Small laboratories that ash samples, anneal metal and fire test pieces need an electric muffle furnace for the bench. One person works it, often in heat gloves and with tongs. An open door must not turn its hot side toward the user. The firing recipe ends at 1,200 °C, so that figure is fixed. Ashing also needs fresh air, set by hand, and fumes leave at the back toward a hood. Runs are programmed at the front and logged to a USB stick.

The usual ware is the 30 ml porcelain crucible, 42 mm across and 36 mm tall. Power comes through a standard cord with an IEC 60320 C13 connector.

The maker is a sheet-metal and assembly shop. It has no plant for moulding linings, and it can pay for only a few small tools.

| Need | Target or limit |
|---|---|
| Volume | 1,500 a year |
| Temperature | 1,200 °C peak; long holds at 1,000 °C |
| Chamber | at least 2 L; 140 x 120 mm of floor with 60 mm headroom |
| Width | 430 mm at most |
| Depth, at any door position | 450 mm at most |
| Height, door open | 620 mm at most, under a shelf |
| Mass | 23 kg at most, a one-person lift |
| Supply | 230 V, 1.5 kW at most |
| Door | 25 N at most at the handle; stays open and stays shut |
| Heating | off before the door has risen or swung 20 mm |
| Handle | 55 °C at most in a long hold |
| Air passage | from shut to at least 100 mm² |
| Burnt-out heater | changed on site, lining left in place |
| Safety | IEC 61010-1 and 61010-2-010 |
| Factory cost | €700 at most |

# The design

**What the hot box asks for**

I make the chamber 160 x 140 x 100 mm, which is 2.24 L. The width leaves room for tongs beside a 140 mm tray.

Two cases size the furnace. In heating up, 1.2 kW at 230 V needs 230² / 1,200 = 44 Ω. In a soak at 1,200 °C I estimate a loss of 500 W, which the housing must shed. If 40 m³/h of air carried all of it, the air would warm by about 39 K.

**Fitting it on the bench**

Across the width I add up 160 of chamber, 2 x 15 of heater, 2 x 49.5 of lining, 2 x 1.5 of casing wall and 2 x 46.5 to the outside. That makes 385 mm. The outer gaps carry cooling air and the door's lift gear.

| Choice | Option | At the brief's limits | Result |
|---|---|---|---|
| Switchgear | beside the chamber | a bay for a 92 mm fan makes the width 477 mm | too wide |
| | under the chamber | 385 mm wide, in the coolest air | chosen |
| Door | drops down | 213 mm of door in front makes about 550 mm of depth; hot face up | too deep |
| | hinged at the side | 292 mm of door makes about 625 mm | too deep |
| | straight vertical slides | fits, but the fibre faces rub as it starts | rejected |
| | parallel links | fits, stays upright, leaves the seal first | chosen |
| Lining | insulating brick for 1,400 °C | 11 L at about 0.8 kg/L instead of 0.35 adds 5 kg, so 25 kg | too heavy |
| | ceramic fibre board | 20 kg in all | chosen |
| Heater | open coils | bare wire that tongs and spilt ash can damage | rejected |
| | wire wound into the lining | a burnt wire scraps the lining | rejected |
| | closed plates at both sides | each slides out through the mouth | chosen |

**A door that leaves its seal before it rises**

Two equal 150 mm links a side swing from 36° below level to 26.5° above. The rise is 150 x (sin 36° + sin 26.5°) = 155 mm. The door's lower edge then stands 10 mm above the chamber's roof. At the start the plug moves forward 0.73 mm for each millimetre of rise, so it draws off the collar without rubbing.

The door weighs about 27 N. Two tension springs pull on tails 45 mm behind the lower pivots:

- Shut, each is stretched 104 mm at 0.83 N/mm and pulls 86 N, but only 10.8 mm from the pivot. They lift 2 x 86 x 10.8 / 121 = 15 N. The other 12 N of weight presses the plug on the collar, so I need no latch.
- Open, each pulls 61 N at 41 mm. They lift 2 x 61 x 41 / 134 = 37 N and hold the door against its stops.

Wave washers at all eight pivots brake the movement. The cost aim also favours this gear: levers and links are flat blanks.

The right lever's tail turns a limit switch with positive opening. It reaches the switch's 15° after about 7° of lever travel, at 16 mm of rise. The switch takes the supply from the safety relay and the solid-state relay together.

**Heat in, and a plate that comes out**

Each plate is a ceramic shell of 15 x 135 x 98 mm with 630 turns of 1.1 mm wire, on a mean diameter of 7 mm, cemented in. At 600 W a plate the wire carries about 1.3 W/cm². Above 1,100 °C the controller tapers the power, to keep the wire under 1,300 °C. The 100 mm cavity leaves the plate 2 mm to grow upward.

Wire staples hold the plates. To change one, the user pulls the cord of the cold furnace, as the switch leaves the 12 V supply live, takes off the rear panel and two terminals, pulls the staples and draws the plate out to the front.

The lining is 45 mm thick at the door, 49.5 at the sides, 50 above and below and 60 behind. With no plant for moulded linings, I mill it as two halves and cement them at a 12 mm step, so the joint has no straight path outward.

**Air for the sample, air for the housing**

A ball knob moves a sprung shutter 18 mm over a 12 mm hole through the door's tray and plug. Shut, 6 mm of metal lies between the two holes' edges. The draught leaves through a ceramic tube of 14 mm bore at the rear.

The fan blows through the base bay, then through slots in the casing walls, and the air leaves at the top. If the rocker switch stopped the fan too, a hot furnace would lose its cooling air. So the 12 V supply takes its mains ahead of the switch: switching off stops only the heating, and the fan and the controller run until the cord is pulled. The base is to be marked HEAT beside the switch; the model lacks the mark. If the chamber doesn't warm behind a shut door through some minutes of the most heat the controller allows, the controller ends the run, so that switching on later doesn't resume it. A slow cooling in annealing calls for less heat and runs on. A hood under the rear top slots keeps spills off the heater terminals. The handle sits low on the door, in fresh air, with 22 mm behind the bar for fingers. Whether a heat glove fits there is to be tried; if not, the standoffs must grow.

**Pieces and how they are made**

| Pieces | Material | Process | What it asks of the shape |
|---|---|---|---|
| Housing, casing, door skin and tray | stainless 304, 1 and 1.5 mm | laser and bend | one thickness a piece, corner reliefs |
| Levers, links, brackets | stainless 304, 3 mm | laser; brackets bent | pivot holes finished after cutting |
| Shutter | stainless 301, 0.5 mm | laser and bend | wide bends |
| Muffle halves, door plug | ceramic fibre board | sawn and milled | thick walls, round inside corners |
| Heating plates; tubes | cordierite C410; alumina | pressed and fired | even walls, loose fits |
| Elements, rods, staples | FeCrAl | coiled, cut or bent | room for the welded rods |
| Posts, knob, bar; pivot nuts | stainless 303; bronze | turned | bar stock, thread reliefs |
| Terminals | stainless 303 | sawn and drilled | plain block |
| Handle standoffs; heat sink | aluminium | milled; sawn profile | open saddle; one section |
| Door springs | stainless 304 wire | coiled | hooks at both ends |
| Fascia, keys; dial; USB flap | PC-ABS; PA6; TPE | injection moulded | draft, even walls |
| Controller board | FR4 | etched and soldered | screws near the keys |

Four moulds are enough for the plastics; the fascia's is the largest, for a piece of 305 x 100 mm. The pressed ceramics need dies too. One deck serves as the casing's floor and its lid.

I buy the type S thermocouple, 170 °C cut-out, limit switch, 92 mm fan, 12 V supply, both relays, C14 inlet with fuse, rocker switch, display, encoder, key switches and fasteners.

**Building from the open base upward**

1. Fit feet, switchgear and fan to the base and wire them.
2. Weld the front frame to the walls and screw them down.
3. Fit the controller on its brackets, then the rail.
4. Slide in the casing floor, muffle and ceramic tubes; close with lid and back.
5. Slide in the heating plates from the front and push in the staples.
6. Fit sensor, cut-out and terminals from the rear, and the door switch from the right.
7. Hang the door on its links, set the plug flat on the collar in the slotted holes, and tighten.
8. Fit springs, sides, top cover and rear panel.

**Against the brief**

| Target | Verdict |
|---|---|
| 1,500 a year | processes chosen for it; line time to be tested |
| 1,200 °C peak, 1,000 °C holds | missed as modelled: the plates' C410 is good for about 1,200 °C, but their wire reaches up to 1,300 °C; a more refractory ceramic must replace it, then to be tested |
| Chamber | met: 2.24 L; 156 mm between the staples, 140 mm deep, 70 mm under the sensor |
| Width | met: 385 mm |
| Depth | met: 373 mm shut, 401 mm with the links level, without the cord; the guard may add 49 mm |
| Height, door open | met: 558 mm, with 62 mm left for the guard |
| Mass | met as modelled: 20 kg; guard and limiter must stay within the other 3 kg |
| Supply | met: 1.2 kW at 230 V, C14 inlet |
| Door force and holding | about 15 N estimated; to be tested |
| Heating off | 16 mm by geometry; to be tested with the switch's scatter |
| Handle temperature | to be tested |
| Air passage | met: 113 mm² open, covered when shut |
| Heater change | met: the lining stays in place |
| Hot side of the open door | met: it faces the rear |
| Programming and USB log | display, dial, keys and USB window at the front; both functions to be tested |
| IEC 61010 | missed until the guard and the limiter below are worked out; then to be tested, with earth bonding, the top and door surfaces at 1,200 °C, the heating stuck on, and a hot furnace cooling with the cord pulled |
| Cost | not costed; the sum against €700, with guard, limiter and dies, has to be worked out before release; milled lining, flat links, the shared deck and few moulds serve it |

I can't accept these weak spots as they stand:

- In a soak at 1,200 °C the top and the upper door get too hot to hold. The laser is to mark the hot-surface sign on both, which isn't in the model yet, but a sign alone isn't enough. A vented guard must stand off both; its gap, and the springs for the heavier door, have to be worked out.
- The cut-out is the only over-temperature limit that is independent of the controller, and it senses the casing, not the sample. A second sensor in the chamber must open the safety relay through a limiter of its own, which adds cost. The limiter's place in the base bay, and a path for its wires clear of the heater's, have to be worked out.

The model that follows has neither the guard nor the limiter with its sensor, and both hold up its release, as does the plates' C410.

Of two more weak spots I accept the first; the second stays open:

- The fan runs as long as the cord is plugged in, even when the furnace is cold.

- The seal is fibre on fibre under a light load, and depends on setting the plug flat. Its leak in a soak is to be tested; if it overheats the handle, weaker springs must leave more weight on the plug.

design.py (build123d, millimetres) builds the pieces and their assembly, and ends with product, the parts list, where each made piece names the folder of its shop programs. Its other words: bodies: what moves as one, the first standing still; joins: how the copies of a body hold; joints: a tree, each at 0 in the pose drawn; after: joints that move first; holds_by: the pair that keeps a setting, or hand, or load; loose: taken away before the rest moves; stops: copies that meet at the end of a range; loops: pins that close a linkage; followers: pushed along until they touch; springs: their two ends; order: each copy with the way it comes from, and how far; show: about six seconds of the product at work; pushed: stays until it is moved on; bends: pressed aside as the other moves; limbs: a latch, tab or flap that bends as part of its piece; yearly: how many are made in a year; spec: the ratings, loads, sizes and flows of such a product; turn: leaves its place by turning; harnesses: wires and cables with their ends, holds and runs, cut to length. Part 1 of 3:

FILE: design.py
"""Benchtop muffle furnace with a lift door: 160 x 140 x 100 chamber, 1200 C, 230 V, 1.2 kW."""
from functools import partial
from math import cos, hypot, radians, sin, sqrt

from build123d import *


# Housing
WIDTH, DEPTH, HEIGHT, FOOT_H = 385, 330, 405, 25
SHEET, PLATE = 1, 1.5  # outer skins; base and casing walls
SIDE_X, POST_X, POST_RETURN, HEM = WIDTH / 2, 153.5, 26, 18
BAY_X = POST_X - 0.5  # half width of what lies between the posts
REAR_Y = DEPTH - SHEET
BASE_Z = FOOT_H + SHEET
BAY_Z = BASE_Z + PLATE
CHIN = [(3.6, 39.6), (13, BASE_Z)]
APRON_TOP, REAR_BOTTOM = 88, 72
RAIL_TOP, RAIL_BOTTOM, RAIL_LIP = 182, 151, (23, 140)
COVER_Y, HOOK_Z = 62, 387
VENT, VENT_PITCH, VENT_COUNT = (35, 4), 28, 10
VENT_ROWS = [88 + 54.5 * k for k in range(5)]
WALL_VENT, WALL_VENT_AT, WALL_VENT_PITCH, WALL_VENT_COUNT = (70, 8), (175, 125), 16, 11
FEET = [(x, y) for x in (-160, 160) for y in (75, 290)]
CLEAR, PILOT = 4.5, 3.2  # holes for 4.2 tapping screws

# Hot zone
AXIS_Z, CHAMBER = 285, (160, 140, 100)
WALL_X, WALL_TOP, FLANGE = 146, 398, 14
MUFFLE_W, MUFFLE_H, COLLAR, COLLAR_R = 2 * (WALL_X - PLATE), 200, (250, 160), 10
SEAL_Y, FRAME_Y, LINING = 68, 76, 60
SHOULDER_Y, CHAMBER_END = FRAME_Y + PLATE, SEAL_Y + CHAMBER[1]
BACK_Y, HOOD_FALL, HOOD_LIP = CHAMBER_END + LINING, 8, 8
TONGUE, TONGUE_R, TONGUE_H, CAVITY_R = (220, 168), 12, 12, 6.5  # the step between the muffle's halves
HEATER = (15, 135, 98)  # thick, deep, high; it stands on the floor, with room to grow upward and forward
HEATER_Y, HEATER_Z, HEATER_RIM, CAVITY_W = CHAMBER_END - 1, (HEATER[2] - CHAMBER[2]) / 2, 3, CHAMBER[0] + 2 * HEATER[0]
# 13.6 m of 1.1 wire give 21.7 ohms a plate when hot; both in series take 1.2 kW, 1.3 W a cm2 of wire.
# A soak at 1200 C takes 0.5 kW; above 1100 C the controller tapers the power, to keep the wire under 1300 C.
WIRE, COIL_R, COIL_L, COIL_TURNS, RUNS, RUN_PITCH, COIL_DEPTH, BED = 1.1, 3.5, 126, 63, 10, 9.2, 6.5, 2.5
COIL_X, COIL_END = CHAMBER[0] / 2 + COIL_DEPTH, (COIL_L - HEATER[1]) / 2
ROD_D, ROD_L, ROD_ROOT = 3, 105, 20  # cold ends: 6 W a metre, against 43 in the coil
LEAD_X, LEAD_Z = COIL_R - (WIRE + ROD_D) / 2, (RUNS - 1) * RUN_PITCH / 2
LEADS = [(s * (COIL_X + LEAD_X), HEATER_Z + z) for s in (-1, 1) for z in (-LEAD_Z, LEAD_Z)]
CRAMP, CRAMP_WIRE, CRAMP_BEND, CRAMP_PROUD, CRAMP_PILOT = (14, 35), 2, 3, 10, (1.95, 26)
CRAMP_X, CRAMP_Y = (CHAMBER[0] - CRAMP_WIRE) / 2, SEAL_Y + 40
CRAMP_LEGS = [(i * CRAMP_X, CRAMP_Y + j * CRAMP[0] / 2) for i in (-1, 1) for j in (-1, 1)]
LEAD_HOLE, TUBE_SEAT, SEAT_DEPTH, TUBE_NOSE = 4, 15, 20, (10, 14)
EXHAUST, EXHAUST_BORE, EXHAUST_D, EXHAUST_SEAT = (0, 32), 14, 20, 27
PROBE, PROBE_HOLE, CUT_OUT = (-40, 25), 11, (30, -80)  # the cut-out's seat stays under 125 C in a soak at 1200 C
BACK_FIXINGS = [(PROBE[0], PROBE[1] + 17), (CUT_OUT[0] - 16, CUT_OUT[1]), (CUT_OUT[0] + 16, CUT_OUT[1])]
TERMINAL, TERMINAL_BORE, TERMINAL_TOP = (12, 20, 8), 4, 8  # the top lies so far from the bore's axis
TERMINAL_SCREWS, TERMINAL_SCREW_L = (5, 15), 8
TERMINAL_Y = BACK_Y + TUBE_NOSE[1]

# Door
DOOR_BOTTOM, DOOR_TOP, DOOR_DEPTH = 190, 403, 55
TRAY_Y, TRAY_Z, PLUG_BODY = 23, (193, 395), 31
PLUG = (289, TRAY_Z[1] - TRAY_Z[0] - 3, SEAL_Y - TRAY_Y)
PLUG_Z = sum(TRAY_Z) / 2
HANDLE_Z, HANDLE_OUT, BAR_D, BAR_L, HANDLE_PITCH = 236, 29, 14, 134, 120
STANDOFF_W, STANDOFF_H, CHEEK = 20, 15, 6
HANDLE_PLATE = (36, 50, 2)
DOOR_FIXINGS = [(8, 256), (8, 356), (15, 293), (15, 387)]
SLIDER_Z, SLIDER_TRAVEL, KNOB_D, KNOB_NECK, KNOB_OUT, KNOB_UNDER, KNOB_STUD = 223, 18, 12, 6.8, 6, 4.5, 7
INLET_Z, INLET_D, DOOR_INTAKE, DOOR_INTAKES = 245, 12, (48, 15), (62, 114)
SHUTTER_T, SHUTTER_W, SHUTTER_WEB, SHUTTER_BLADE = 0.5, 50, 10, 24
SHUTTER_SET = 5  # degrees that each bend is left open: the free leaf stands 10 wider than it sits, and presses with 7 to 8.5 N as the plug is set
BADGE, BADGE_AT, BADGE_RIVETS = (81, 23, 0.5), (95, 382), [(-37.5, -8.5), (37.5, -8.5)]

# Lift gear: two parallelograms, 36 degrees down when shut, rise 155 mm
LINK_L, LINK_W, LINK_T, TAIL, CAM_W, CAM_ARC = 150, 20, 3, 45, 8, 32
SHUT, OPEN = 36, 26.5
SWING = SHUT + OPEN
PIVOT_Y, PIVOT_Z, JOURNAL, WAVE_GAP = 158, (293, 343), 8, 0.7
PIVOT_HEX, PIVOT_HEAD, PIVOT_LEAD, STUD_RELIEF = 13, 2.3, 0.3, (5.2, 1)  # the relief takes a stud's plain neck
LINK_X = WALL_X + WAVE_GAP
POST_HEX, POST_L, POST_NECK, NECK_SPAN, STOP_D, STOP_L = 10, 23, 6, (13, 21), 9.5, (5, 8)
SPRING_X, SPRING_D, SPRING_WIRE, SPRING_COILS, SPRING_FREE, ANCHOR = 166, 20, 2.2, 44, 131, (48, 146)

# Controller, on a panel that leans back 12 degrees
PANEL = Plane((0, 3, 41), x_dir=(1, 0, 0), z_dir=(0, -cos(radians(12)), sin(radians(12))))
FASCIA, FASCIA_WALL, FASCIA_SEAT = (305, 100, 9), 2.5, -22
SCREEN, SCREEN_AT, PANE, SCREEN_HEADERS = (83, 66), (-83, 48.5), (88, 71, 0.5), 56
DIAL_AT, DIAL_D, DIAL_Z, DIAL_TRAVEL = (19, 40.5), 40, (1.3, 9.5), 0.5
KEYS, KEY_D, KEY_TRAVEL = [(DIAL_AT[0] + 24.3 * (k - 1.5), 69) for k in range(4)], 16, 0.3
USB_AT, USB_WINDOW, FLAP, FLAP_HINGE = (-136, 68), (8, 15.5), (12, 27, 2.4), 11.5
BOARD, BOARD_AT, BOARD_TOP = (224, 70, 1.6), (-35, 50), -15
BOARD_HOLES = [(-137, 48), (-33, 80), (19, 80), (71, 80), (19, 20), (71, 20)]
BRACKET_X, BRACKET_HOLES = 137, (10, 90)
FASCIA_HOLES = [(x, y) for x in (-BRACKET_X, BRACKET_X) for y in BRACKET_HOLES]
BRACKET_W, BRACKET_T, BRACKET_END, BRACKET_SCREW_Y = 14, 3, 62, 48
SWITCH_H, SHAFT_H, KEY_FLANGE, KEY_FLAT = 7.3, 22, -FASCIA_WALL - 0.4, 8.4
# In the encoder two sprung rollers drop between the lobes of a wheel on the shaft, whose stem stands on a snap dome
DETENTS, WHEEL_R, WHEEL_Z, LOBE_R, STEM_R = 24, 3.3, (3, 5.5), 0.2, 0.75
DETENT_D, DETENT_Z, DETENT_SEAT, DETENT_WIRE, DETENT_TRAVEL = 1.5, 4, 7.2, 0.25, 0.2
DOME_D, DOME_T, DOME_RISE, DOME_Z, DOME_PRELOAD = 10, 0.1, 0.3, 1.2, 0.03

# Switchgear in the base
MAINS_AT, MAINS_CUT, ROCKER_AT, ROCKER_CUT = (-95, 52), (27.5, 31.5), (-45, 52), (22, 30)
SUPPLY_AT, RELAY_AT, SINK_AT = (-70, 130), (5, 190), (80, 190)
SUPPLY_EARS, RELAY_EARS, SINK_EARS = 32, 24, 31
SINK_L, SINK_H, SINK_FOOT, SSR_PITCH = 70, 25, 2.5, 47.6
EARTH_AT, REAR_EARTH = [(-100, 230), (-118, 205)], (-120, 165)
FAN, FAN_AT, FAN_BORE, FAN_PITCH, GRILLE_PITCH = (92, 92, 25), (72, 277), 88, 82.5, 6
NUT_H, WASHER_H, LUG_T = 3.2, 0.5, 0.8  # M4
# Door switch, behind the right side panel: its shaft lies so far from the lever's pivot, so many degrees above level
INTERLOCK_R, INTERLOCK_ANGLE, INTERLOCK_ARM, ROLLER_D = 70, 18, 20, 10
INTERLOCK_BODY, INTERLOCK_NOSE, INTERLOCK_HOLES, SPACER = (55, 30, 16), 9, [(32, -10), (32, 10)], (7.1, 16)
INTERLOCK_TABS = {"COM": (0, -6), "NC": (0, 6)}
SUPPLY, RELAY, SSR, MAINS_DEEP, ROCKER_DEEP = (52, 76, 28), (35, 52, 31), (45, 58, 23), 24, 18
# In each pole of the power switch a sprung plunger slides over the cradle of a contact blade, and tips it
ROCKER_SWING, ROCKER_PIN, ROCKER_FLOOR, POLE_X, CRADLE_Z = 16, (3, 20.6), -16.5, 5, -14
BLADE, BLADE_TILT, BLADE_EAR, CONTACT_Y, CONTACT_D = (5, 23, 0.8), 9, 5.5, 10, 3
PLUNGER_D, PLUNGER_L, PLUNGER_WIRE, PLUNGER_TRAVEL, GUIDE_D, GUIDE_Z = 3, 8, 0.4, 0.5, 5, (-10, 2)
# Terminals of the bought units, as (x, y) on each
MAINS_TABS, ROCKER_TABS = {"L": (-7, -3), "N": (7, -3), "PE": (0, -10)}, {"L": (-5, 9), "N": (5, 9), "L1": (-5, -6), "N1": (5, -6)}
RELAY_TABS = {"L1": (-9, 19), "N1": (-9, 9), "L2": (9, 19), "N2": (9, 9), "A1": (-5, -19), "A2": (5, -19)}
SUPPLY_CAGES = {"L": (-4, 32), "N": (4, 32), "+": (-4, -32), "-": (4, -32)}
SSR_CAGES = {"L2": (-14, 23), "L3": (14, 23), "+": (-14, -23), "-": (14, -23)}
CUT_OUT_TABS, CUT_OUT_H, PROBE_CAGES, PROBE_HEAD = {"L3": (-4.5, 0), "L4": (4.5, 0)}, 11, {"+": (-3.5, 0), "-": (3.5, 0)}, 14
# Pairs of slots for cable ties
BASE_TIES, BACK_TIES, TIE_Z, WALL_TIE = [(50, 90), (-22, 90), (-28, 240), (100, 100)], (-75, -30, 10, 125), 125, (180, 70)

X, Y, Z = Vector(1, 0, 0), Vector(0, 1, 0), Vector(0, 0, 1)
SIDES = (-1, 1)
UP, DOWN = (Align.CENTER, Align.CENTER, Align.MIN), (Align.CENTER, Align.CENTER, Align.MAX)
CUT = Mode.SUBTRACT


def facing(way, *points):
    """Places whose z axis points along way."""
    return [Plane(p, z_dir=way).location for p in points]


def outward(x, spots, sides=SIDES):
    """Places at (y, z) on the side faces, looking out."""
    return [place for s in sides for place in facing(X * s, *[(s * x, y, z) for y, z in spots])]


def on_back(spots, y=BACK_Y):
    """Places at (x, z) from the chamber's axis, looking to the rear."""
    return [Plane((x, y, AXIS_Z + z), x_dir=X, z_dir=Y).location for x, z in spots]


def on_panel(spots, w=0):
    return [PANEL.location * Pos(x, y, w) for x, y in spots]


def front(y):
    return Plane.XZ.offset(-y)


def on_link(z, along, below=0, slope=-SHUT):
    """(y, z) of a point of the link that turns at height z, measured toward the door."""
    c, s = cos(radians(slope)), sin(radians(slope))
    return PIVOT_Y - along * c - below * s, z + along * s - below * c


def link_place(x, z):
    return Plane((x, PIVOT_Y, z), x_dir=(0, -cos(radians(SHUT)), -sin(radians(SHUT))), z_dir=X).location


FIXED_PINS, DOOR_PINS = [(PIVOT_Y, z) for z in PIVOT_Z], [on_link(z, LINK_L) for z in PIVOT_Z]
TAIL_PIN = on_link(PIVOT_Z[0], -TAIL)
STOP_PIN = on_link(PIVOT_Z[0], -35, (LINK_W + STOP_D) / 2, OPEN)
SPRING_SPAN = hypot(TAIL_PIN[0] - ANCHOR[0], TAIL_PIN[1] - ANCHOR[1])
SPRING_L = SPRING_SPAN + POST_NECK + SPRING_WIRE
INTERLOCK = Plane((WALL_X - PLATE + SPACER[1], *on_link(PIVOT_Z[0], -INTERLOCK_R, slope=-INTERLOCK_ANGLE)), x_dir=Y, z_dir=X).location
INTERLOCK_END = Pos(INTERLOCK_BODY[0] - INTERLOCK_NOSE, 0, INTERLOCK_BODY[2] / 2) * Rot(Y=90)
SPACERS = [INTERLOCK * Pos(*at, -SPACER[1]) for at in INTERLOCK_HOLES]
RODS = [Pos(LEAD_X, -ROD_ROOT, s * LEAD_Z) for s in SIDES]
GUIDES = [Pos(X=s * POLE_X) * Rot(X=ROCKER_SWING / 2) for s in SIDES]
CRADLES = [Pos(s * POLE_X, 0, CRADLE_Z) * Rot(X=-BLADE_TILT) for s in SIDES]
NOSE_Z = (CRADLE_Z * cos(radians(BLADE_TILT)) + BLADE[2] + PLUNGER_D / 2) / cos(radians(ROCKER_SWING / 2 + BLADE_TILT))
PLUNGER_TOP = NOSE_Z - PLUNGER_D / 2 + PLUNGER_L
DETENT_WAYS = [Pos(Z=DETENT_Z) * Rot(Z=45) * Rot(Y=90 * s) for s in SIDES]
LOBE_AT = (X * WHEEL_R).rotate(Axis.Z, 180 / DETENTS)
DETENT_R = LOBE_AT.X + sqrt((DETENT_D / 2 + LOBE_R) ** 2 - LOBE_AT.Y ** 2)
DETENT_BACK = DETENT_R + DETENT_D / 2

WALL_SCREWS = facing(-Z, *[(s * 136, y, BASE_Z) for s in SIDES for y in (110, 260)])
SIDE_SCREWS = facing(-Z, *[(s * 182, y, FOOT_H) for s in SIDES for y in (45, 260)])
FOOT_SCREWS = facing(-Z, *[(x, y, BASE_Z - 3) for x, y in FEET])
REAR_SCREWS = facing(Y, *[(s * x, DEPTH, z) for s in SIDES for x, z in ((183, 100), (183, 245), (183, 390), (100, 395), (140, 80))])
DECK_HOLES, DECK_RISE, PANEL_STUD_Y = (140, 245), 8, 115
DECK_SCREWS = outward(WALL_X, [(y, AXIS_Z + s * (MUFFLE_H / 2 + DECK_RISE)) for s in SIDES for y in DECK_HOLES])
BACK_SCREWS = outward(WALL_X, [(BACK_Y + DECK_RISE, AXIS_Z + s * 70) for s in SIDES])
RAIL_SCREWS = facing(Z, *[(s * 137, 58, RAIL_TOP) for s in SIDES])
DOOR_SCREWS = outward(WALL_X, DOOR_FIXINGS)
FIXING_SCREWS = on_back(BACK_FIXINGS, BACK_Y + 2 * SHEET)
FASCIA_SCREWS = [p * Rot(X=180) for p in on_panel(FASCIA_HOLES, FASCIA_SEAT - BRACKET_T)]
BOARD_SCREWS = [p * Rot(X=180) for p in on_panel(BOARD_HOLES, BOARD_TOP - BOARD[2])]
HANDLE_SCREWS = facing(Y, *[(s * HANDLE_PITCH / 2, SHEET + HANDLE_PLATE[2], HANDLE_Z) for s in SIDES])
BRACKET_SCREWS = facing(-Z, *[(s * BRACKET_X, BRACKET_SCREW_Y, BASE_Z) for s in SIDES])
# Self-clinching studs
FAN_STUDS = facing(Z, *[(FAN_AT[0] + i * FAN_PITCH / 2, FAN_AT[1] + j * FAN_PITCH / 2, BASE_Z) for i in SIDES for j in SIDES])
UNIT_STUDS = facing(Z, *[(x + s * ear, y, BASE_Z) for (x, y), ear in ((SUPPLY_AT, SUPPLY_EARS), (RELAY_AT, RELAY_EARS), (SINK_AT, SINK_EARS)) for s in SIDES])
PANEL_STUDS = [place * Rot(X=180) for place in outward(POST_X + SHEET, [(PANEL_STUD_Y, AXIS_Z + MUFFLE_H / 2 + DECK_RISE)])]
EARTH_STUDS = facing(Z, *[(*at, BASE_Z) for at in EARTH_AT]) + facing(-Y, (REAR_EARTH[0], DEPTH, REAR_EARTH[1]))


def folded(plane, outline, span, t=SHEET, r=None):
    """Sheet that lies left of the outline, bent to an inner radius r, over a span along the plane's axis."""
    r, points = r or t, [Vector(p) for p in outline]
    ways = [(b - a).normalized() for a, b in zip(points, points[1:])]
    turns = list(zip(ways[:1] + ways, ways + ways[-1:]))
    inner = [p + Z.cross(a + b) * (t / (1 + a.dot(b))) for p, (a, b) in zip(points, turns)]
    start, end = (s * sum(plane.z_dir) for s in span)
    with BuildPart() as strip:
        with BuildSketch(plane.offset(start)) as section:
            Polygon(*points, *inner[::-1], align=None)
            for p, q, (a, b) in list(zip(points, inner, turns))[1:-1]:
                for corner, radius in zip((p, q), (r + t, r) if a.cross(b).Z > 0 else (r, r + t)):
                    fillet(section.vertices().sort_by_distance(corner)[0], radius)
        extrude(amount=end - start)
    return strip.part


def holes(places, d, depth=10):
    with Locations(*places):
        Cylinder(d / 2, depth, mode=CUT)


def block(xs, ys, zs, mode=Mode.ADD):
    with Locations((sum(xs) / 2, sum(ys) / 2, sum(zs) / 2)):
        Box(*(abs(b - a) for a, b in (xs, ys, zs)), mode=mode)


def vent_row(v):
    """A row of upright slots, in a sketch."""
    with Locations((0, v)), GridLocations(VENT_PITCH, 0, VENT_COUNT, 1):
        SlotOverall(*VENT, rotation=90)


def tie_slots(spots):
    """A pair of slots at each spot or place, in a sketch."""
    with Locations(*spots), GridLocations(7, 0, 2, 1):
        SlotOverall(6, 2.4, rotation=90)


def blades(spots, z, way=UP):
    with Locations(*[(x, y, z) for x, y in spots.values()]):
        Box(4.8, 0.8, 6, align=way)


def turned(*profile):
    """A solid of revolution about z, from (r, z) points."""
    with BuildPart() as piece:
        with BuildSketch(Plane.XZ):
            Polygon(*profile, align=None)
        revolve()
    return piece.part



def make_side_panel(side):
    bend, relief, top, bottom, deep = 2 * SHEET, 2.5, HEIGHT, FOOT_H, POST_RETURN
    with BuildPart() as panel:
        add(folded(Plane.XY, [(POST_X, deep), (POST_X, 0), (SIDE_X, 0), (SIDE_X, REAR_Y), (SIDE_X - HEM, REAR_Y)], (bottom + relief, top - relief)))
        add(folded(Plane.XZ, [(SIDE_X - HEM, bottom), (SIDE_X, bottom), (SIDE_X, top), (POST_X, top), (POST_X, top - deep)], (relief, REAR_Y - relief)))
        block((SIDE_X - SHEET, SIDE_X), (bend, REAR_Y - bend), (bottom + bend, top - bend))
        block((POST_X + relief, SIDE_X - relief), (0, SHEET), (bottom, top - 0.2))  # the post's face closes the corners
        with BuildSketch(Plane.YZ.offset(POST_X)):  # the two returns meet in a mitre
            Polygon((bend, top - relief), (bend + deep, top - relief - deep), (relief + deep, top - bend - deep), (relief, top - bend), align=None)
        extrude(amount=SHEET, mode=CUT)
        block((POST_X, POST_X + SHEET), (deep - 2, COVER_Y), (top - relief, top - deep), CUT)  # room for the brake's punch
        holes(SIDE_SCREWS, CLEAR)
        holes(PANEL_STUDS, 4)
        holes(REAR_SCREWS, PILOT)
    return panel.part if side > 0 else mirror(panel.part, Plane.YZ)


def make_top_cover():
    bend, lip = 2 * SHEET, HOOK_Z - SHEET
    with BuildPart() as cover:
        add(folded(Plane.YZ, [(REAR_Y, HEIGHT - HEM), (REAR_Y, HEIGHT), (COVER_Y, HEIGHT), (COVER_Y, lip), (COVER_Y + 7, lip)], (-WALL_X + 1, WALL_X - 1)))
        add(folded(Plane.XZ, [(BAY_X, HEIGHT - 8), (BAY_X, HEIGHT), (-BAY_X, HEIGHT), (-BAY_X, HEIGHT - 8)], (COVER_Y + bend, REAR_Y - bend)))
        with BuildSketch(Plane.XY.offset(HEIGHT)):
            vent_row(VENT_ROWS[0])
            vent_row(VENT_ROWS[-1])
            with Locations(*[(s * VENT_PITCH * (VENT_COUNT - 1) / 2, y) for s in SIDES for y in VENT_ROWS[1:-1]]):
                SlotOverall(*VENT, rotation=90)
        extrude(amount=-SHEET, mode=CUT)
        holes(REAR_SCREWS, PILOT)
    return cover.part


def make_rear_panel():
    """Without vents: it covers the heater terminals, and sends the cooling air to the top."""
    with BuildPart() as panel:
        block((-SIDE_X + 2, SIDE_X - 2), (REAR_Y, DEPTH), (REAR_BOTTOM, HEIGHT - 2))
        fillet(panel.edges().filter_by(Axis.Y), 2)
        holes(REAR_SCREWS, CLEAR)
        holes(on_back([EXHAUST], DEPTH), EXHAUST_D + 3)
        holes(EARTH_STUDS, 4)
    return panel.part


def make_base():
    edge, bend, apron = SIDE_X - 2 * SHEET, 2 * PLATE, SIDE_X - HEM - 0.5
    with BuildPart() as base:
        add(folded(Plane.YZ, [*CHIN, (POST_RETURN + 2, BASE_Z)], (-BAY_X, BAY_X), PLATE))
        add(folded(Plane.YZ, [(POST_RETURN, BASE_Z), (REAR_Y, BASE_Z), (REAR_Y, APRON_TOP)], (-apron, apron), PLATE))
        add(folded(Plane.XZ, [(-edge, BASE_Z + HEM), (-edge, BASE_Z), (edge, BASE_Z), (edge, BASE_Z + HEM)], (POST_RETURN + 2, REAR_Y - bend), PLATE))
        for s in SIDES:  # tongues close the posts from below
            block((s * (BAY_X + bend), s * (edge - bend)), (bend, POST_RETURN + 2), (BASE_Z, BAY_Z))
        with BuildSketch(Plane.XY.offset(BASE_Z)):  # the fan's grille, the heat sink's outlet and drains under the hood's ends
            for k in range(-6, 7):
                with Locations((FAN_AT[0], FAN_AT[1] + k * GRILLE_PITCH)):
                    SlotOverall(round(sqrt(FAN_BORE ** 2 - (2 * k * GRILLE_PITCH) ** 2)), VENT[1])
            with Locations(SINK_AT), GridLocations(0, 14, 1, 5):
                SlotOverall(*VENT)
            with Locations(*[(s * MUFFLE_W / 2, REAR_Y - 14) for s in SIDES]):
                SlotOverall(20, VENT[1])
            tie_slots(BASE_TIES)
        extrude(amount=PLATE, mode=CUT)
        with BuildSketch(front(REAR_Y)):  # IEC 60320 C14 inlet and rocker switch
            for at, size in ((MAINS_AT, MAINS_CUT), (ROCKER_AT, ROCKER_CUT)):
                with Locations(at):
                    Rectangle(*size)
        extrude(amount=PLATE, mode=CUT)
        holes(WALL_SCREWS + BRACKET_SCREWS, CLEAR)
        holes(SIDE_SCREWS + FOOT_SCREWS + REAR_SCREWS, PILOT)
        holes(EARTH_STUDS + UNIT_STUDS + FAN_STUDS, 4)
    return base.part


def make_cross_rail():
    with BuildPart() as rail:
        add(folded(Plane.YZ, [(FRAME_Y - 2, RAIL_TOP), (1, RAIL_TOP), (1, RAIL_BOTTOM), RAIL_LIP], (-BAY_X, BAY_X)))
        holes(RAIL_SCREWS, CLEAR)
    return rail.part


# ---- Casing and hot zone

def make_wall(side):
    bend, inner, tab = 2 * PLATE, WALL_X - 17, RAIL_TOP - SHEET
    low, high = (tuple(PANEL.from_local_coords((0, v, FASCIA_SEAT - bend)))[1:] for v in (3, 97))
    front_y, rear_y, horn = FRAME_Y + bend, BACK_Y + FLANGE, HEIGHT - SHEET
    with BuildPart() as wall:
        with BuildSketch(Plane.YZ.offset(WALL_X - PLATE)):
            Polygon(low, (40, BAY_Z + bend), (rear_y, BAY_Z + bend), (rear_y, WALL_TOP), (front_y + 20, WALL_TOP), (front_y + 14, horn), (front_y, horn),
                    (front_y, tab - bend), (10, tab - bend), (10, 158), (high[0], 142), high, align=None)
            with Locations(WALL_VENT_AT), GridLocations(WALL_VENT_PITCH, 0, WALL_VENT_COUNT, 1):  # from the bay to the gap between the shells
                SlotOverall(*WALL_VENT, rotation=90, mode=CUT)
        extrude(amount=PLATE)
        add(folded(Plane.XZ, [(inner, BAY_Z), (WALL_X, BAY_Z), (WALL_X, BAY_Z + 8)], (BRACKET_END + 4, rear_y), PLATE))  # foot
        add(folded(Plane.XZ, [(WALL_X, tab - 8), (WALL_X, tab), (inner, tab)], (10, 70), PLATE))  # seat of the rail
        add(folded(Plane.XY, [(inner, FRAME_Y), (WALL_X, FRAME_Y), (WALL_X, FRAME_Y + 8)], (200, 385), PLATE))  # lap of the front frame
        holes(DECK_SCREWS + BACK_SCREWS, CLEAR)
        holes(WALL_SCREWS + RAIL_SCREWS, PILOT)
        if side > 0:  # the door switch and its wires
            holes(SPACERS, SPACER[0])
            with BuildSketch(Plane.YZ.offset(WALL_X)):
                tie_slots([Pos(WALL_TIE) * Rot(Z=90)])
            extrude(amount=-PLATE, mode=CUT)
        holes(outward(WALL_X, [*FIXED_PINS, STOP_PIN, ANCHOR]), 5)
        holes(PANEL_STUDS, 5, 30)
    return wall.part if side > 0 else mirror(wall.part, Plane.YZ)


def make_front_frame():
    top = HOOK_Z + SHEET
    with BuildPart() as frame:
        add(folded(Plane.YZ, [(FRAME_Y, RAIL_TOP + 1), (FRAME_Y, top), (COVER_Y + 3, top)], (-WALL_X + 1, WALL_X - 1)))
        with BuildSketch(front(FRAME_Y)), Locations((0, AXIS_Z)):
            RectangleRounded(COLLAR[0] + 1, COLLAR[1] + 1, COLLAR_R)
        extrude(amount=SHEET, mode=CUT)
    return frame.part


def make_casing_deck():
    """Lid and floor of the casing."""
    x = MUFFLE_W / 2
    with BuildPart() as deck:
        add(folded(Plane.XZ, [(-x, FLANGE - 1), (-x, 0), (x, 0), (x, FLANGE - 1)], (SHOULDER_Y + 2, BACK_Y)))
        holes(outward(x, [(y, DECK_RISE) for y in DECK_HOLES]), PILOT)
        holes(outward(x, [(PANEL_STUD_Y, DECK_RISE)]), 5)
    return deck.part


def make_casing_back():
    """Its top runs on as a hood under the cover's vents: it shields the terminals, and its lip leads spills off to both ends."""
    x, bend, rear, eave = MUFFLE_W / 2, 2 * SHEET, BACK_Y + FLANGE, REAR_Y - 2
    low, high = AXIS_Z - MUFFLE_H / 2 - SHEET, AXIS_Z + MUFFLE_H / 2 + SHEET
    gutter = high - HOOD_FALL
    with BuildPart() as back:
        add(folded(Plane.XY, [(-x, rear), (-x, BACK_Y), (x, BACK_Y), (x, rear)], (low, high - 3)))
        add(folded(Plane.YZ, [(eave, gutter + HOOD_LIP), (eave, gutter), (BACK_Y, high), (BACK_Y, low)], (bend - x, x - bend)))
        for at in BACK_TIES:  # tongues carry the cable ties down in the cool air of the bay
            block((at - 9, at + 9), (BACK_Y, BACK_Y + SHEET), (TIE_Z - 8, low))
        fillet(back.edges().filter_by(Axis.Y).group_by(Axis.Z)[0], 3)
        with BuildSketch(front(BACK_Y)):
            tie_slots([(at, TIE_Z) for at in BACK_TIES])
        extrude(amount=-SHEET, mode=CUT)
        holes(BACK_SCREWS + FIXING_SCREWS, PILOT)
        holes(on_back(LEADS), TUBE_NOSE[0] + 0.5)
        holes(on_back([EXHAUST]), EXHAUST_D + 0.5)
        holes(on_back([PROBE]), PROBE_HOLE)
    return back.part


def make_muffle_half(side):
    """The floor (-1) or the roof (1), each with its half of walls and collar; z = 0 is the chamber's axis."""
    at_back = lambda spots: Locations(*facing(Y, *[(x, BACK_Y, z) for x, z in spots]))
    with BuildPart() as half:
        block((-MUFFLE_W / 2, MUFFLE_W / 2), (SHOULDER_Y, BACK_Y), (-MUFFLE_H / 2, MUFFLE_H / 2))
        chamfer(half.edges().filter_by(Axis.Z).group_by(Axis.Y)[0], PLATE)
        with BuildSketch(front(SHOULDER_Y)):
            RectangleRounded(*COLLAR, COLLAR_R)
        extrude(amount=SHOULDER_Y - SEAL_Y)
        split(bisect_by=Plane.XY.offset(-side * TONGUE_H / 2), keep=Keep.TOP if side > 0 else Keep.BOTTOM)
        with BuildSketch(mode=Mode.PRIVATE) as tongue, Locations((0, SEAL_Y)):
            RectangleRounded(TONGUE[0], 2 * TONGUE[1], TONGUE_R)
        with BuildSketch():
            if side < 0:
                Rectangle(WIDTH, 2 * DEPTH)
            add(tongue.sketch, mode=Mode.ADD if side > 0 else CUT)
        extrude(amount=TONGUE_H / 2, both=True, mode=CUT)
        with BuildSketch():  # the heating plates slide in through the mouth
            with Locations((0, CHAMBER_END)):
                Rectangle(CAVITY_W, CHAMBER[1], align=(Align.CENTER, Align.MAX))
                with GridLocations(CAVITY_W - 2 * CAVITY_R, 0, 2, 1):  # the cutter runs on past their corners
                    Circle(CAVITY_R)
        extrude(amount=CHAMBER[2] / 2, both=True, mode=CUT)
        with at_back(LEADS):
            CounterBoreHole(LEAD_HOLE / 2, TUBE_SEAT / 2, SEAT_DEPTH, LINING + 1)
        with at_back([EXHAUST]):
            CounterBoreHole(EXHAUST_BORE / 2, EXHAUST_SEAT / 2, SEAT_DEPTH, LINING)
        with at_back([PROBE]):
            Hole(PROBE_HOLE / 2, LINING)
        with at_back(BACK_FIXINGS):  # room for screw tips
            Hole(3, 10)
        with Locations(*facing(Z * -side, *[(x, y, side * CHAMBER[2] / 2) for x, y in CRAMP_LEGS])):
            Hole(CRAMP_PILOT[0] / 2, CRAMP_PILOT[1])
    return half.part


def make_element():
    """Ten coils of one wire, drawn as plain tubes; x = 0 is their plane, y = 0 the plate's rear edge."""
    with BuildPart() as element:
        with BuildSketch(front(COIL_END + WIRE / 2)), GridLocations(0, RUN_PITCH, 1, RUNS):
            Circle(COIL_R + WIRE / 2)
            Circle(COIL_R - WIRE / 2, mode=CUT)
        extrude(amount=COIL_L + WIRE)
        with Locations(*[(COIL_R + 0.02, COIL_END - (0 if k % 2 else COIL_L), k * RUN_PITCH - LEAD_Z) for k in range(RUNS - 1)]):
            Box(WIRE, WIRE, RUN_PITCH, align=UP)
    return element.part


def make_lead_rod():
    """A cold end, welded into the coil's last turns."""
    with BuildPart() as rod:
        Cylinder(ROD_D / 2, ROD_L, rotation=(-90, 0, 0), align=UP)
    return rod.part


def heater_pocket():
    """The room for element and cement; the coils' middles lie BED above its floor."""
    thick, deep, high = HEATER
    with BuildPart() as pocket:
        with BuildSketch(Plane.YZ.offset(-BED)), Locations((-deep / 2, 0)):
            RectangleRounded(deep - 2 * HEATER_RIM, high - 2 * HEATER_RIM, 2)
        extrude(amount=thick - COIL_DEPTH + BED)
        fillet(pocket.edges().group_by(Axis.X)[0], 0.8)
    return pocket.part


def make_heating_plate():
    """An even shell. Its closed face looks into the chamber and shields the wire; shallow grooves keep the coils apart."""
    thick, deep, high = HEATER
    with BuildPart() as plate:
        block((-COIL_DEPTH, thick - COIL_DEPTH), (-deep, 0), (-high / 2, high / 2))
        fillet(plate.edges().filter_by(Axis.X), HEATER_RIM)
        add(heater_pocket(), mode=CUT)
        with BuildSketch(front(-deep / 2)), GridLocations(0, RUN_PITCH, 1, RUNS):
            Circle(COIL_R + WIRE / 2 + 0.2)
        extrude(amount=(COIL_L + WIRE) / 2 + 0.7, both=True, mode=CUT)
        for s in SIDES:
            block((LEAD_X - LEAD_HOLE / 2, thick), (-HEATER_RIM - 1, 0), (s * LEAD_Z - LEAD_HOLE / 2, s * LEAD_Z + LEAD_HOLE / 2), CUT)
    return plate.part


def make_heater_cement():
    """Alumina-silicate cement for 1400 C, poured level with the rim: it holds each turn in place, and the roots of the rods."""
    with BuildPart() as cement:
        add(heater_pocket())
        split(bisect_by=Plane.YZ.offset(BED))  # what runs down between the turns and into the coils is left out
        with BuildSketch(front(0)), GridLocations(0, RUN_PITCH, 1, RUNS):
            Circle(COIL_R + WIRE / 2 + 0.04)
        extrude(amount=HEATER[1], mode=CUT)
        add(make_element(), mode=CUT)
    return cement.part


def make_cramp():
    """A staple, pushed into the fibre beside the plate; its crown lies at z = 0."""
    half, leg = CRAMP[0] / 2, CRAMP[1]
    with BuildPart() as cramp:
        with BuildLine() as line:
            FilletPolyline((0, -half, -leg), (0, -half, 0), (0, half, 0), (0, half, -leg), radius=CRAMP_BEND)
        with BuildSketch(Plane((0, -half, -leg))):
            Circle(CRAMP_WIRE / 2)
        sweep(path=line.line)
    return cramp.part


def make_ceramic_tube(seat, nose, length, bore):
    """The head lies in the lining, trapped by the casing's back."""
    with BuildPart() as tube:
        Cylinder(seat / 2 - 0.1, SEAT_DEPTH, align=DOWN)
        Cylinder(nose / 2, length, align=UP)
        chamfer([tube.edges().sort_by(Axis.Z)[k] for k in (0, -1)], 0.5)
        Hole(bore / 2)
    return tube.part


def make_lead_tube():
    return make_ceramic_tube(TUBE_SEAT, *TUBE_NOSE, ROD_D + 0.4)


def make_exhaust_tube():
    return make_ceramic_tube(EXHAUST_SEAT, EXHAUST_D, DEPTH + 3 - BACK_Y, EXHAUST_BORE)


def make_terminal():
    """It sits on the rod, against the tube. One screw clamps the rod, the other the ring lug of the supply wire."""
    with BuildPart() as terminal:
        with Locations((TERMINAL_TOP, 0)):
            Box(*TERMINAL, align=(Align.MAX, Align.MIN, Align.CENTER))
        holes(facing(Y, (0, 0, 0)), TERMINAL_BORE, 2 * TERMINAL[1])
        with Locations(*facing(X, *[(TERMINAL_TOP, y, 0) for y in TERMINAL_SCREWS])):
            Hole(2, TERMINAL_TOP)
    return terminal.part


# ---- Door

def make_door_skin():
    bend, x = 2 * SHEET, WALL_X
    with BuildPart() as skin:
        add(folded(Plane.XY, [(-x, DOOR_DEPTH), (-x, 0), (x, 0), (x, DOOR_DEPTH)], (DOOR_BOTTOM + bend, DOOR_TOP - bend)))
        add(folded(Plane.YZ, [(DOOR_DEPTH, DOOR_TOP), (0, DOOR_TOP), (0, DOOR_BOTTOM), (DOOR_DEPTH, DOOR_BOTTOM)], (-x + bend, x - bend)))
        for s in SIDES:  # the sides close the corners
            block((s * (x - SHEET), s * x), (2 * bend, DOOR_DEPTH), (DOOR_BOTTOM + 0.2, DOOR_TOP - 0.2))
        with BuildSketch(Plane.XY.offset(DOOR_TOP - SHEET)):  # cooling air leaves on top
            vent_row(DOOR_DEPTH / 2)
        with BuildSketch(Plane.XY.offset(DOOR_BOTTOM)):  # and enters below, between skin and tray
            with Locations(*[(s * at, TRAY_Y - bend - DOOR_INTAKE[1] / 2) for s in SIDES for at in DOOR_INTAKES]):
                RectangleRounded(*DOOR_INTAKE, 3)
        extrude(amount=SHEET, mode=CUT)
        with BuildSketch(front(SHEET)):  # the slider's slot, and the wedge that its setting is read by
            with Locations((0, SLIDER_Z)):
                SlotCenterToCenter(SLIDER_TRAVEL + KNOB_NECK - 7, 7)
            with Locations((0, HANDLE_Z)):
                Polygon((-10, 0), (10, 0), (10, 7.5), (-10, 1), align=None)
        extrude(amount=SHEET, mode=CUT)
        with BuildSketch(Plane.YZ), Locations(*DOOR_FIXINGS):  # the plug is set flat on the collar in these slots
            SlotCenterToCenter(2, CLEAR)
        extrude(amount=x, both=True, mode=CUT)
        holes(HANDLE_SCREWS, CLEAR)
        holes(outward(x, DOOR_PINS), 4.96)
        holes(facing(Y, *[(BADGE_AT[0] + u, 0, BADGE_AT[1] + v) for u, v in BADGE_RIVETS]), 2.1)
    return skin.part


def make_door_tray():
    (low, high), x, plate, lip = TRAY_Z, WALL_X - SHEET, TRAY_Y - SHEET, TRAY_Y + PLUG_BODY + SHEET
    with BuildPart() as tray:
        add(folded(Plane.YZ, [(lip, high - 9), (lip, high), (plate, high), (plate, low), (lip, low), (lip, low + 9)], (-x + 2 * SHEET, x - 2 * SHEET)))
        add(folded(Plane.XY, [(x, 3), (x, TRAY_Y), (-x, TRAY_Y), (-x, 3)], (low + 2 * SHEET, high - 2 * SHEET)))
        holes(DOOR_SCREWS, PILOT)
        holes(facing(Y, (0, TRAY_Y, INLET_Z)), INLET_D)
    return tray.part


def make_door_plug():
    """Fibre board; z = 0 is its hot face, and y points down in the furnace."""
    with BuildPart() as plug:
        block((-PLUG[0] / 2, PLUG[0] / 2), (-PLUG[1] / 2, PLUG[1] / 2), (-PLUG[2], PLUG_BODY - PLUG[2]))
        with BuildSketch(), Locations((0, PLUG_Z - AXIS_Z)):
            RectangleRounded(*COLLAR, COLLAR_R)
        extrude(amount=-PLUG[2])
        with Locations((0, PLUG_Z - INLET_Z)):
            Hole(INLET_D / 2)
    return plug.part


def make_handle_bar():
    with BuildPart() as bar:
        Cylinder(BAR_D / 2, BAR_L, rotation=(0, 90, 0))
        chamfer(bar.edges().filter_by(GeomType.CIRCLE), 0.3)
        with Locations(*facing(Y, *[(s * HANDLE_PITCH / 2, BAR_D / 2, 0) for s in SIDES])):
            Hole(2, 9)
            Hole(1.65, 11.2)
    return bar.part


def make_standoff():
    """The bar lies in the saddle, about z; the foot at +x stands on the door."""
    r, saddle = STANDOFF_H / 2, STANDOFF_W - CHEEK
    with BuildPart() as standoff:
        with BuildSketch():
            Circle(r)
            Rectangle(HANDLE_OUT, STANDOFF_H, align=(Align.MIN, Align.CENTER))
        extrude(amount=-STANDOFF_W)
        with BuildSketch():
            Circle(BAR_D / 2)
            Rectangle(STANDOFF_H, STANDOFF_H, align=(Align.MAX, Align.CENTER))
        extrude(amount=-saddle, mode=CUT)
        holes(facing(X, (0, 0, -(BAR_L - HANDLE_PITCH) / 2)), CLEAR, 2 * HANDLE_OUT)
    return standoff.part


def make_handle_plate():
    """Spreads the handle's pull over the thin skin."""
    with BuildPart() as plate:
        Box(*HANDLE_PLATE, align=DOWN)
        fillet(plate.edges().filter_by(Axis.Z), 4)
        Hole(CLEAR / 2)
    return plate.part


def make_slider_knob():
    with BuildPart() as knob:
        with Locations((0, 0, KNOB_OUT)):
            Sphere(KNOB_D / 2)
        block((-KNOB_D, KNOB_D), (-KNOB_D, KNOB_D), (0, KNOB_OUT - KNOB_UNDER), CUT)
        with Locations((0, 0, -SHEET)):
            Cylinder(KNOB_NECK / 2, KNOB_OUT, align=UP)
            Cylinder(2, KNOB_STUD, align=DOWN)
        chamfer(knob.edges().sort_by(Axis.Z)[0], 0.5)
    return knob.part


def make_shutter():
    """A soft leaf spring between skin and tray: its blade lies flat over the inlet, and its friction keeps the setting."""
    floor, rear, inlet_z = DOOR_BOTTOM + SHEET - SLIDER_Z, TRAY_Y - SHEET, INLET_Z - SLIDER_Z
    low, high = inlet_z - SHUTTER_BLADE / 2, inlet_z + SHUTTER_BLADE / 2
    with BuildPart() as shutter:
        add(folded(Plane.YZ, [(SHEET, high), (SHEET, floor), (SHEET + SHUTTER_WEB, floor), (rear, low), (rear, high)], (-SHUTTER_W / 2, SHUTTER_W / 2), SHUTTER_T, 4 * SHUTTER_T))
        holes(facing(Y, (0, SHEET, 0)), 4.2)
        holes(facing(Y, (-SLIDER_TRAVEL / 2, rear, inlet_z)), INLET_D)
        with BuildSketch(front(SHEET)), Locations((0, HANDLE_Z + 4 - SLIDER_Z)):  # leaves the skin's wedge open
            RectangleRounded(40, 10, 1)
        extrude(amount=-SHUTTER_T, mode=CUT)
    return shutter.part


def make_badge():
    with BuildPart() as badge:
        Box(*BADGE, align=UP)
        fillet(badge.edges().filter_by(Axis.Z), 0.5)
        holes(BADGE_RIVETS, 2.1)
    return badge.part


# ---- Lift gear

def make_link(tail=0):
    with BuildPart() as link:
        with BuildSketch():
            with Locations(((LINK_L - tail) / 2, 0)):
                SlotCenterToCenter(LINK_L + tail, LINK_W)
            if tail:  # the tail forces the door switch open, and this cam keeps it so
                SlotArc(Edge.make_circle(tail + (LINK_W - CAM_W) / 2, start_angle=180, end_angle=180 + CAM_ARC), CAM_W)
        extrude(amount=LINK_T)
        holes([(0, 0), (LINK_L, 0)], JOURNAL)
        if tail:
            holes([(-tail, 0)], 5)
    return link.part


def make_lever():
    return make_link(TAIL)


def stud_relief():
    Cylinder(STUD_RELIEF[0] / 2, STUD_RELIEF[1], align=UP, mode=CUT)


def make_pivot_nut():
    """Tightens on the sheet; the link turns on its journal. On the hot wall a lock nut secures it, on the door thread locker."""
    with BuildPart() as nut:
        Cylinder(JOURNAL / 2 - 0.025, WAVE_GAP + LINK_T, align=UP)
        chamfer(nut.edges().sort_by(Axis.Z)[0], PIVOT_LEAD)
        with BuildSketch(Plane.XY.offset(WAVE_GAP + LINK_T)):
            RegularPolygon(PIVOT_HEX / 2, 6, major_radius=False)
        extrude(amount=PIVOT_HEAD)
        Hole(2.5)
        stud_relief()
    return nut.part


def make_spring_post():
    with BuildPart() as post:
        with BuildSketch():
            RegularPolygon(POST_HEX / 2, 6, major_radius=False)
        extrude(amount=NECK_SPAN[0])
        Cylinder(POST_NECK / 2, POST_L, align=UP)
        with Locations((0, 0, NECK_SPAN[1])):
            Cylinder(STOP_D / 2, POST_L - NECK_SPAN[1], align=UP)
        with Locations(Rot(X=180)):
            Hole(2.5, 8)
            Hole(2.1, 10)
        stud_relief()
    return post.part


def make_stop_post():
    with BuildPart() as post:
        Cylinder(STOP_D / 2, STOP_L[0], align=UP)
        with BuildSketch(Plane.XY.offset(STOP_L[0])):
            RegularPolygon(POST_HEX / 2, 6, major_radius=False)
        extrude(amount=STOP_L[1] - STOP_L[0])
        Hole(2.5)
        stud_relief()
    return post.part


def make_door_spring():
    """The coil is drawn as a plain tube between its two hooks."""
    r = (SPRING_D - SPRING_WIRE) / 2
    with BuildPart() as spring:
        with BuildSketch(Plane.XY.offset(r + 3)):
            Circle(SPRING_D / 2)
            Circle(SPRING_D / 2 - SPRING_WIRE, mode=CUT)
        extrude(amount=SPRING_L - 2 * (r + 3))
        with BuildSketch(Plane.XZ), Locations((0, r), (0, SPRING_L - r)):
            Circle(SPRING_D / 2)
            Circle(SPRING_D / 2 - SPRING_WIRE, mode=CUT)
        extrude(amount=SPRING_WIRE / 2, both=True)
        Box(2 * SPRING_D, 2 * SPRING_D, SPRING_L, align=UP, mode=Mode.INTERSECT)
    return spring.part


# ---- Controller

def make_fascia():
    w, h, rim = FASCIA
    with BuildPart() as fascia:
        with BuildSketch():
            with Locations((0, h / 2)):
                RectangleRounded(w, h, 1.5)
        extrude(amount=-rim, taper=1)
        with BuildSketch(Plane.XY.offset(-rim)), Locations((0, h / 2)):
            RectangleRounded(w - 4, h - 4, 1)
        extrude(amount=rim - FASCIA_WALL, taper=1, mode=CUT)
        fillet(fascia.edges().group_by(Axis.Z)[-2], 0.7)
        with BuildSketch(), Locations(*[(s * x, h) for s in SIDES for x in (6, 129, 140)]):  # ribs under the rail's lip
            Rectangle(3, 2)
        extrude(amount=-3, taper=1)
        with BuildSketch(Plane.XY.offset(-FASCIA_WALL)), Locations(*[(x, y + KEY_FLAT + 0.2) for x, y in KEYS]):  # ribs keep the keys upright
            Rectangle(10, 1.4, align=(Align.CENTER, Align.MIN))
        extrude(amount=-2.2, taper=1)
        with BuildSketch(), Locations(SCREEN_AT):  # the pane lies flush
            RectangleRounded(PANE[0] + 0.4, PANE[1] + 0.4, 1)
        extrude(amount=-PANE[2], mode=CUT)
        for spots, seat in ((FASCIA_HOLES, FASCIA_SEAT), (BOARD_HOLES, BOARD_TOP)):  # bosses
            with Locations(*[(x, y, seat) for x, y in spots]):
                Cone(3.3, 3.6, -seat - FASCIA_WALL, align=UP)
                Cone(1.45, 1.3, -seat - FASCIA_WALL, align=UP, mode=CUT)
        with BuildSketch():
            with Locations(SCREEN_AT):
                Rectangle(SCREEN[0] + 1, SCREEN[1] + 1)
            with Locations(*KEYS):
                Circle(KEY_D / 2 + 0.25)
            with Locations(DIAL_AT):
                Circle(6.5)
            with Locations(USB_AT):  # USB-A socket
                RectangleRounded(*USB_WINDOW, 1)
                with Locations((0, FLAP_HINGE + 2.5)):
                    Circle(1.45)
        extrude(amount=-FASCIA_WALL, mode=CUT)
    return fascia.part


def make_display_pane():
    with BuildPart() as pane:
        with BuildSketch():
            RectangleRounded(*PANE[:2], 1)
        extrude(amount=PANE[2])
    return pane.part


def make_fascia_bracket():
    """Two carry the controller. With their screws under the base and the rail off, it comes out to the front."""
    top = PANEL.from_local_coords((0, BRACKET_HOLES[1] + 6, FASCIA_SEAT))
    heel = top - PANEL.y_dir * ((top.Z - BAY_Z) / PANEL.y_dir.Z)
    with BuildPart() as bracket:
        add(folded(Plane.YZ, [(top.Y, top.Z), (heel.Y, BAY_Z), (BRACKET_END, BAY_Z)], (-BRACKET_W / 2, BRACKET_W / 2), BRACKET_T, 4))
        holes(on_panel([(0, y) for y in BRACKET_HOLES], FASCIA_SEAT), 4)
        holes([(0, BRACKET_SCREW_Y, BAY_Z)], 4)
    return bracket.part

def make_key():
    """The stem stands on the switch; the flange, with play, keeps it behind the fascia, and its flat keeps it from turning."""
    r, back = KEY_D / 2, KEY_FLANGE
    with BuildPart() as key:
        add(turned((0, 0.6), (r - 0.1, 0.6), (r, back), (r + 1.5, back), (r + 1.5, back - 1.2), (r - 1.5, back - 1.2), (r - 1.6, -1.2),
                   (1.1, -1.2), (1, BOARD_TOP + SWITCH_H), (0, BOARD_TOP + SWITCH_H)))
        fillet([edge for level in key.edges().filter_by(GeomType.CIRCLE).group_by(Axis.Z)[-2:] for edge in level], 0.5)
        block((-r, r), (KEY_FLAT, KEY_D), (back - 2, 0), CUT)
    return key.part


def knurl(r):
    """The 18 teeth of the encoder's shaft, in a sketch."""
    Polygon(*[Vector(r - 0.3 * (k % 2), 0).rotate(Axis.Z, 10 * k) for k in range(36)], align=None)


def make_dial():
    r, (skirt, face), roof, hub = DIAL_D / 2, DIAL_Z, BOARD_TOP + SHAFT_H, DIAL_Z[0]
    with BuildPart() as dial:
        add(turned((0, face - 0.3), (r - 3.2, face - 0.3), (r - 3, face - 0.8), (r - 2.5, face - 0.8), (r - 2.3, face), (r - 1.2, face), (r - 0.6, face - 0.6),
                   (r, skirt), (r - 2, skirt), (r - 2.5, roof), (4.2, roof), (4.1, hub), (0, hub)))
        fillet(dial.edges().filter_by_position(Axis.Z, roof, roof), 0.6)
        with BuildSketch(Plane.XY.offset(hub)):  # squeezes the split shaft
            knurl(2.95)
        extrude(amount=roof - hub, mode=CUT)
    return dial.part


def make_usb_flap():
    w, h, t = FLAP
    with BuildPart() as flap:
        with BuildSketch(), Locations((0, 3)):
            RectangleRounded(w, h, 2)
        extrude(amount=t, taper=3)
        block((-w, w), (FLAP_HINGE - 0.6, FLAP_HINGE + 0.6), (0.7, t), CUT)  # living hinge
        with BuildSketch():  # plug and barbed anchor
            RectangleRounded(USB_WINDOW[0] + 0.4, USB_WINDOW[1] - 1, 1)
        extrude(amount=-0.8)
        with Locations((0, FLAP_HINGE + 2.5)):
            add(turned((0, 0), (1.4, 0), (1.4, -FASCIA_WALL), (1.9, -FASCIA_WALL), (1, -FASCIA_WALL - 2), (0, -FASCIA_WALL - 2)))
    return flap.part


def make_controller_board():
    with BuildPart() as board:
        with BuildSketch():
            with Locations(BOARD_AT):
                Rectangle(*BOARD[:2])
            with Locations(DIAL_AT), GridLocations(0, 11.2, 1, 2):  # lugs of the encoder
                Rectangle(2.8, 1.5, mode=CUT)
        extrude(amount=BOARD[2])
        holes(BOARD_HOLES, 3.7)
    return board.part


def sink_outline():
    half = [(1 + x + dx, z) for x in (5, 14) for dx, z in ((-1, SINK_H - 5), (-1, 3), (1, 3), (1, SINK_H - 5))]
    half += [(23, SINK_H - 5), (23, 0), (37, 0), (37, SINK_FOOT), (25, SINK_FOOT), (25, SINK_H)]
    return half + [(-x, z) for x, z in reversed(half)]


def make_heat_sink():
    with BuildPart() as sink:
        with BuildSketch(Plane.XZ):
            Polygon(*sink_outline(), align=None)
        extrude(amount=SINK_L / 2, both=True)
        holes([(s * SINK_EARS, 0, 0) for s in SIDES], CLEAR)
        holes([(0, s * SSR_PITCH / 2, SINK_H) for s in SIDES], 4, 12)
    return sink.part


# ---- Bought parts

def make_screw(d, length, head_d, head_h, point=0.5):
    with BuildPart() as screw:
        Cylinder(head_d / 2, head_h, align=UP)
        fillet(screw.edges().sort_by(Axis.Z)[-1], head_h * 0.6)
        add(turned((0, 0), (d / 2, 0), (d / 2, point - length), (d / 2 - point / 2, -length), (0, -length)))
        with Locations((0, 0, head_h)), PolarLocations(0, 2, angular_range=180):
            Box(d, d / 5, head_h, mode=CUT)
    return screw.part


def make_hexagon(flats, height, bore=0, shank=None):
    with BuildPart() as piece:
        with BuildSketch():
            RegularPolygon(flats / 2, 6, major_radius=False)
        extrude(amount=height)
        if shank:
            add(turned((0, 0), (2, 0), (2, 0.5 - shank), (1.55, -shank), (0, -shank)))
        else:
            Hole(bore / 2)
    return piece.part


def make_washer(bore, d, t):  # a wave washer is drawn flat
    return turned((bore / 2, 0), (d / 2, 0), (d / 2, t), (bore / 2, t))


def make_coil_spring(d, wire, length):
    """Drawn as a plain tube of its fitted length."""
    return make_washer(d - 2 * wire, d, length)


def make_stud(d, length):  # its flush head is left off
    return turned((0, 0), (d / 2, 0), (d / 2, length - 0.12 * d), (0.38 * d, length), (0, length))


def make_rivet():
    grip = SHEET + BADGE[2]
    return turned((0, 1.2), (1.1, 0.9), (1.75, 0), (1, 0), (1, -grip), (1.75, -grip), (1.1, -grip - 0.9), (0, -grip - 1.2))


def make_foot():
    with BuildPart() as foot:
        add(turned((6, 0), (10.5, 0), (11.5, BASE_Z), (2.25, BASE_Z), (2.25, BASE_Z - 3), (6, BASE_Z - 3)))
        fillet(foot.edges().group_by(Axis.Z)[0].sort_by(SortBy.RADIUS)[-1], 3)
    return foot.part


def make_crucible():
    return turned((0, 0), (12, 0), (18, 12), (21, 36), (19.5, 36), (16.5, 12.5), (11, 2), (0, 2))


def make_thermocouple():
    """Alumina sheath, fixing flange and a head with two screw terminals."""
    with BuildPart() as probe:
        Cylinder(5, LINING + 22, align=DOWN)
        block((-9, 9), (-23, 9), (0, SHEET))
        Cylinder(9, PROBE_HEAD, align=UP)
        holes([(*at, PROBE_HEAD) for at in PROBE_CAGES.values()], 2.5)
        holes([(0, PROBE[1] - BACK_FIXINGS[0][1])], CLEAR)
    return probe.part


def make_cut_out():
    with BuildPart() as switch:
        with BuildSketch():
            SlotCenterToCenter(32, 10)
        extrude(amount=SHEET)
        Cylinder(8, CUT_OUT_H, align=UP)
        blades(CUT_OUT_TABS, CUT_OUT_H)
        holes([(s * 16, 0) for s in SIDES], CLEAR)
    return switch.part


def make_unit(size, ear, tabs=None, cages=None):
    """A cased unit with two fixing ears, and blades or screw cages on top."""
    with BuildPart() as unit:
        Box(*size, align=UP)
        fillet(unit.edges().filter_by(Axis.Z), 2)
        Box(2 * ear + 12, 12, SINK_FOOT, align=UP)
        holes([(s * ear, 0) for s in SIDES], CLEAR)
        if tabs:
            blades(tabs, size[2])
        else:
            holes([(*at, size[2]) for at in cages.values()], 3.5)
    return unit.part


def make_solid_state_relay():
    with BuildPart() as relay:
        Box(*SSR, align=UP)
        holes([(*at, SSR[2]) for at in SSR_CAGES.values()], 4)
        with Locations((0, 0, 3)), GridLocations(0, SSR_PITCH + 2, 1, 2):
            Box(11, 13, 20, align=UP, mode=CUT)
        holes([(0, s * SSR_PITCH / 2) for s in SIDES], CLEAR)
    return relay.part
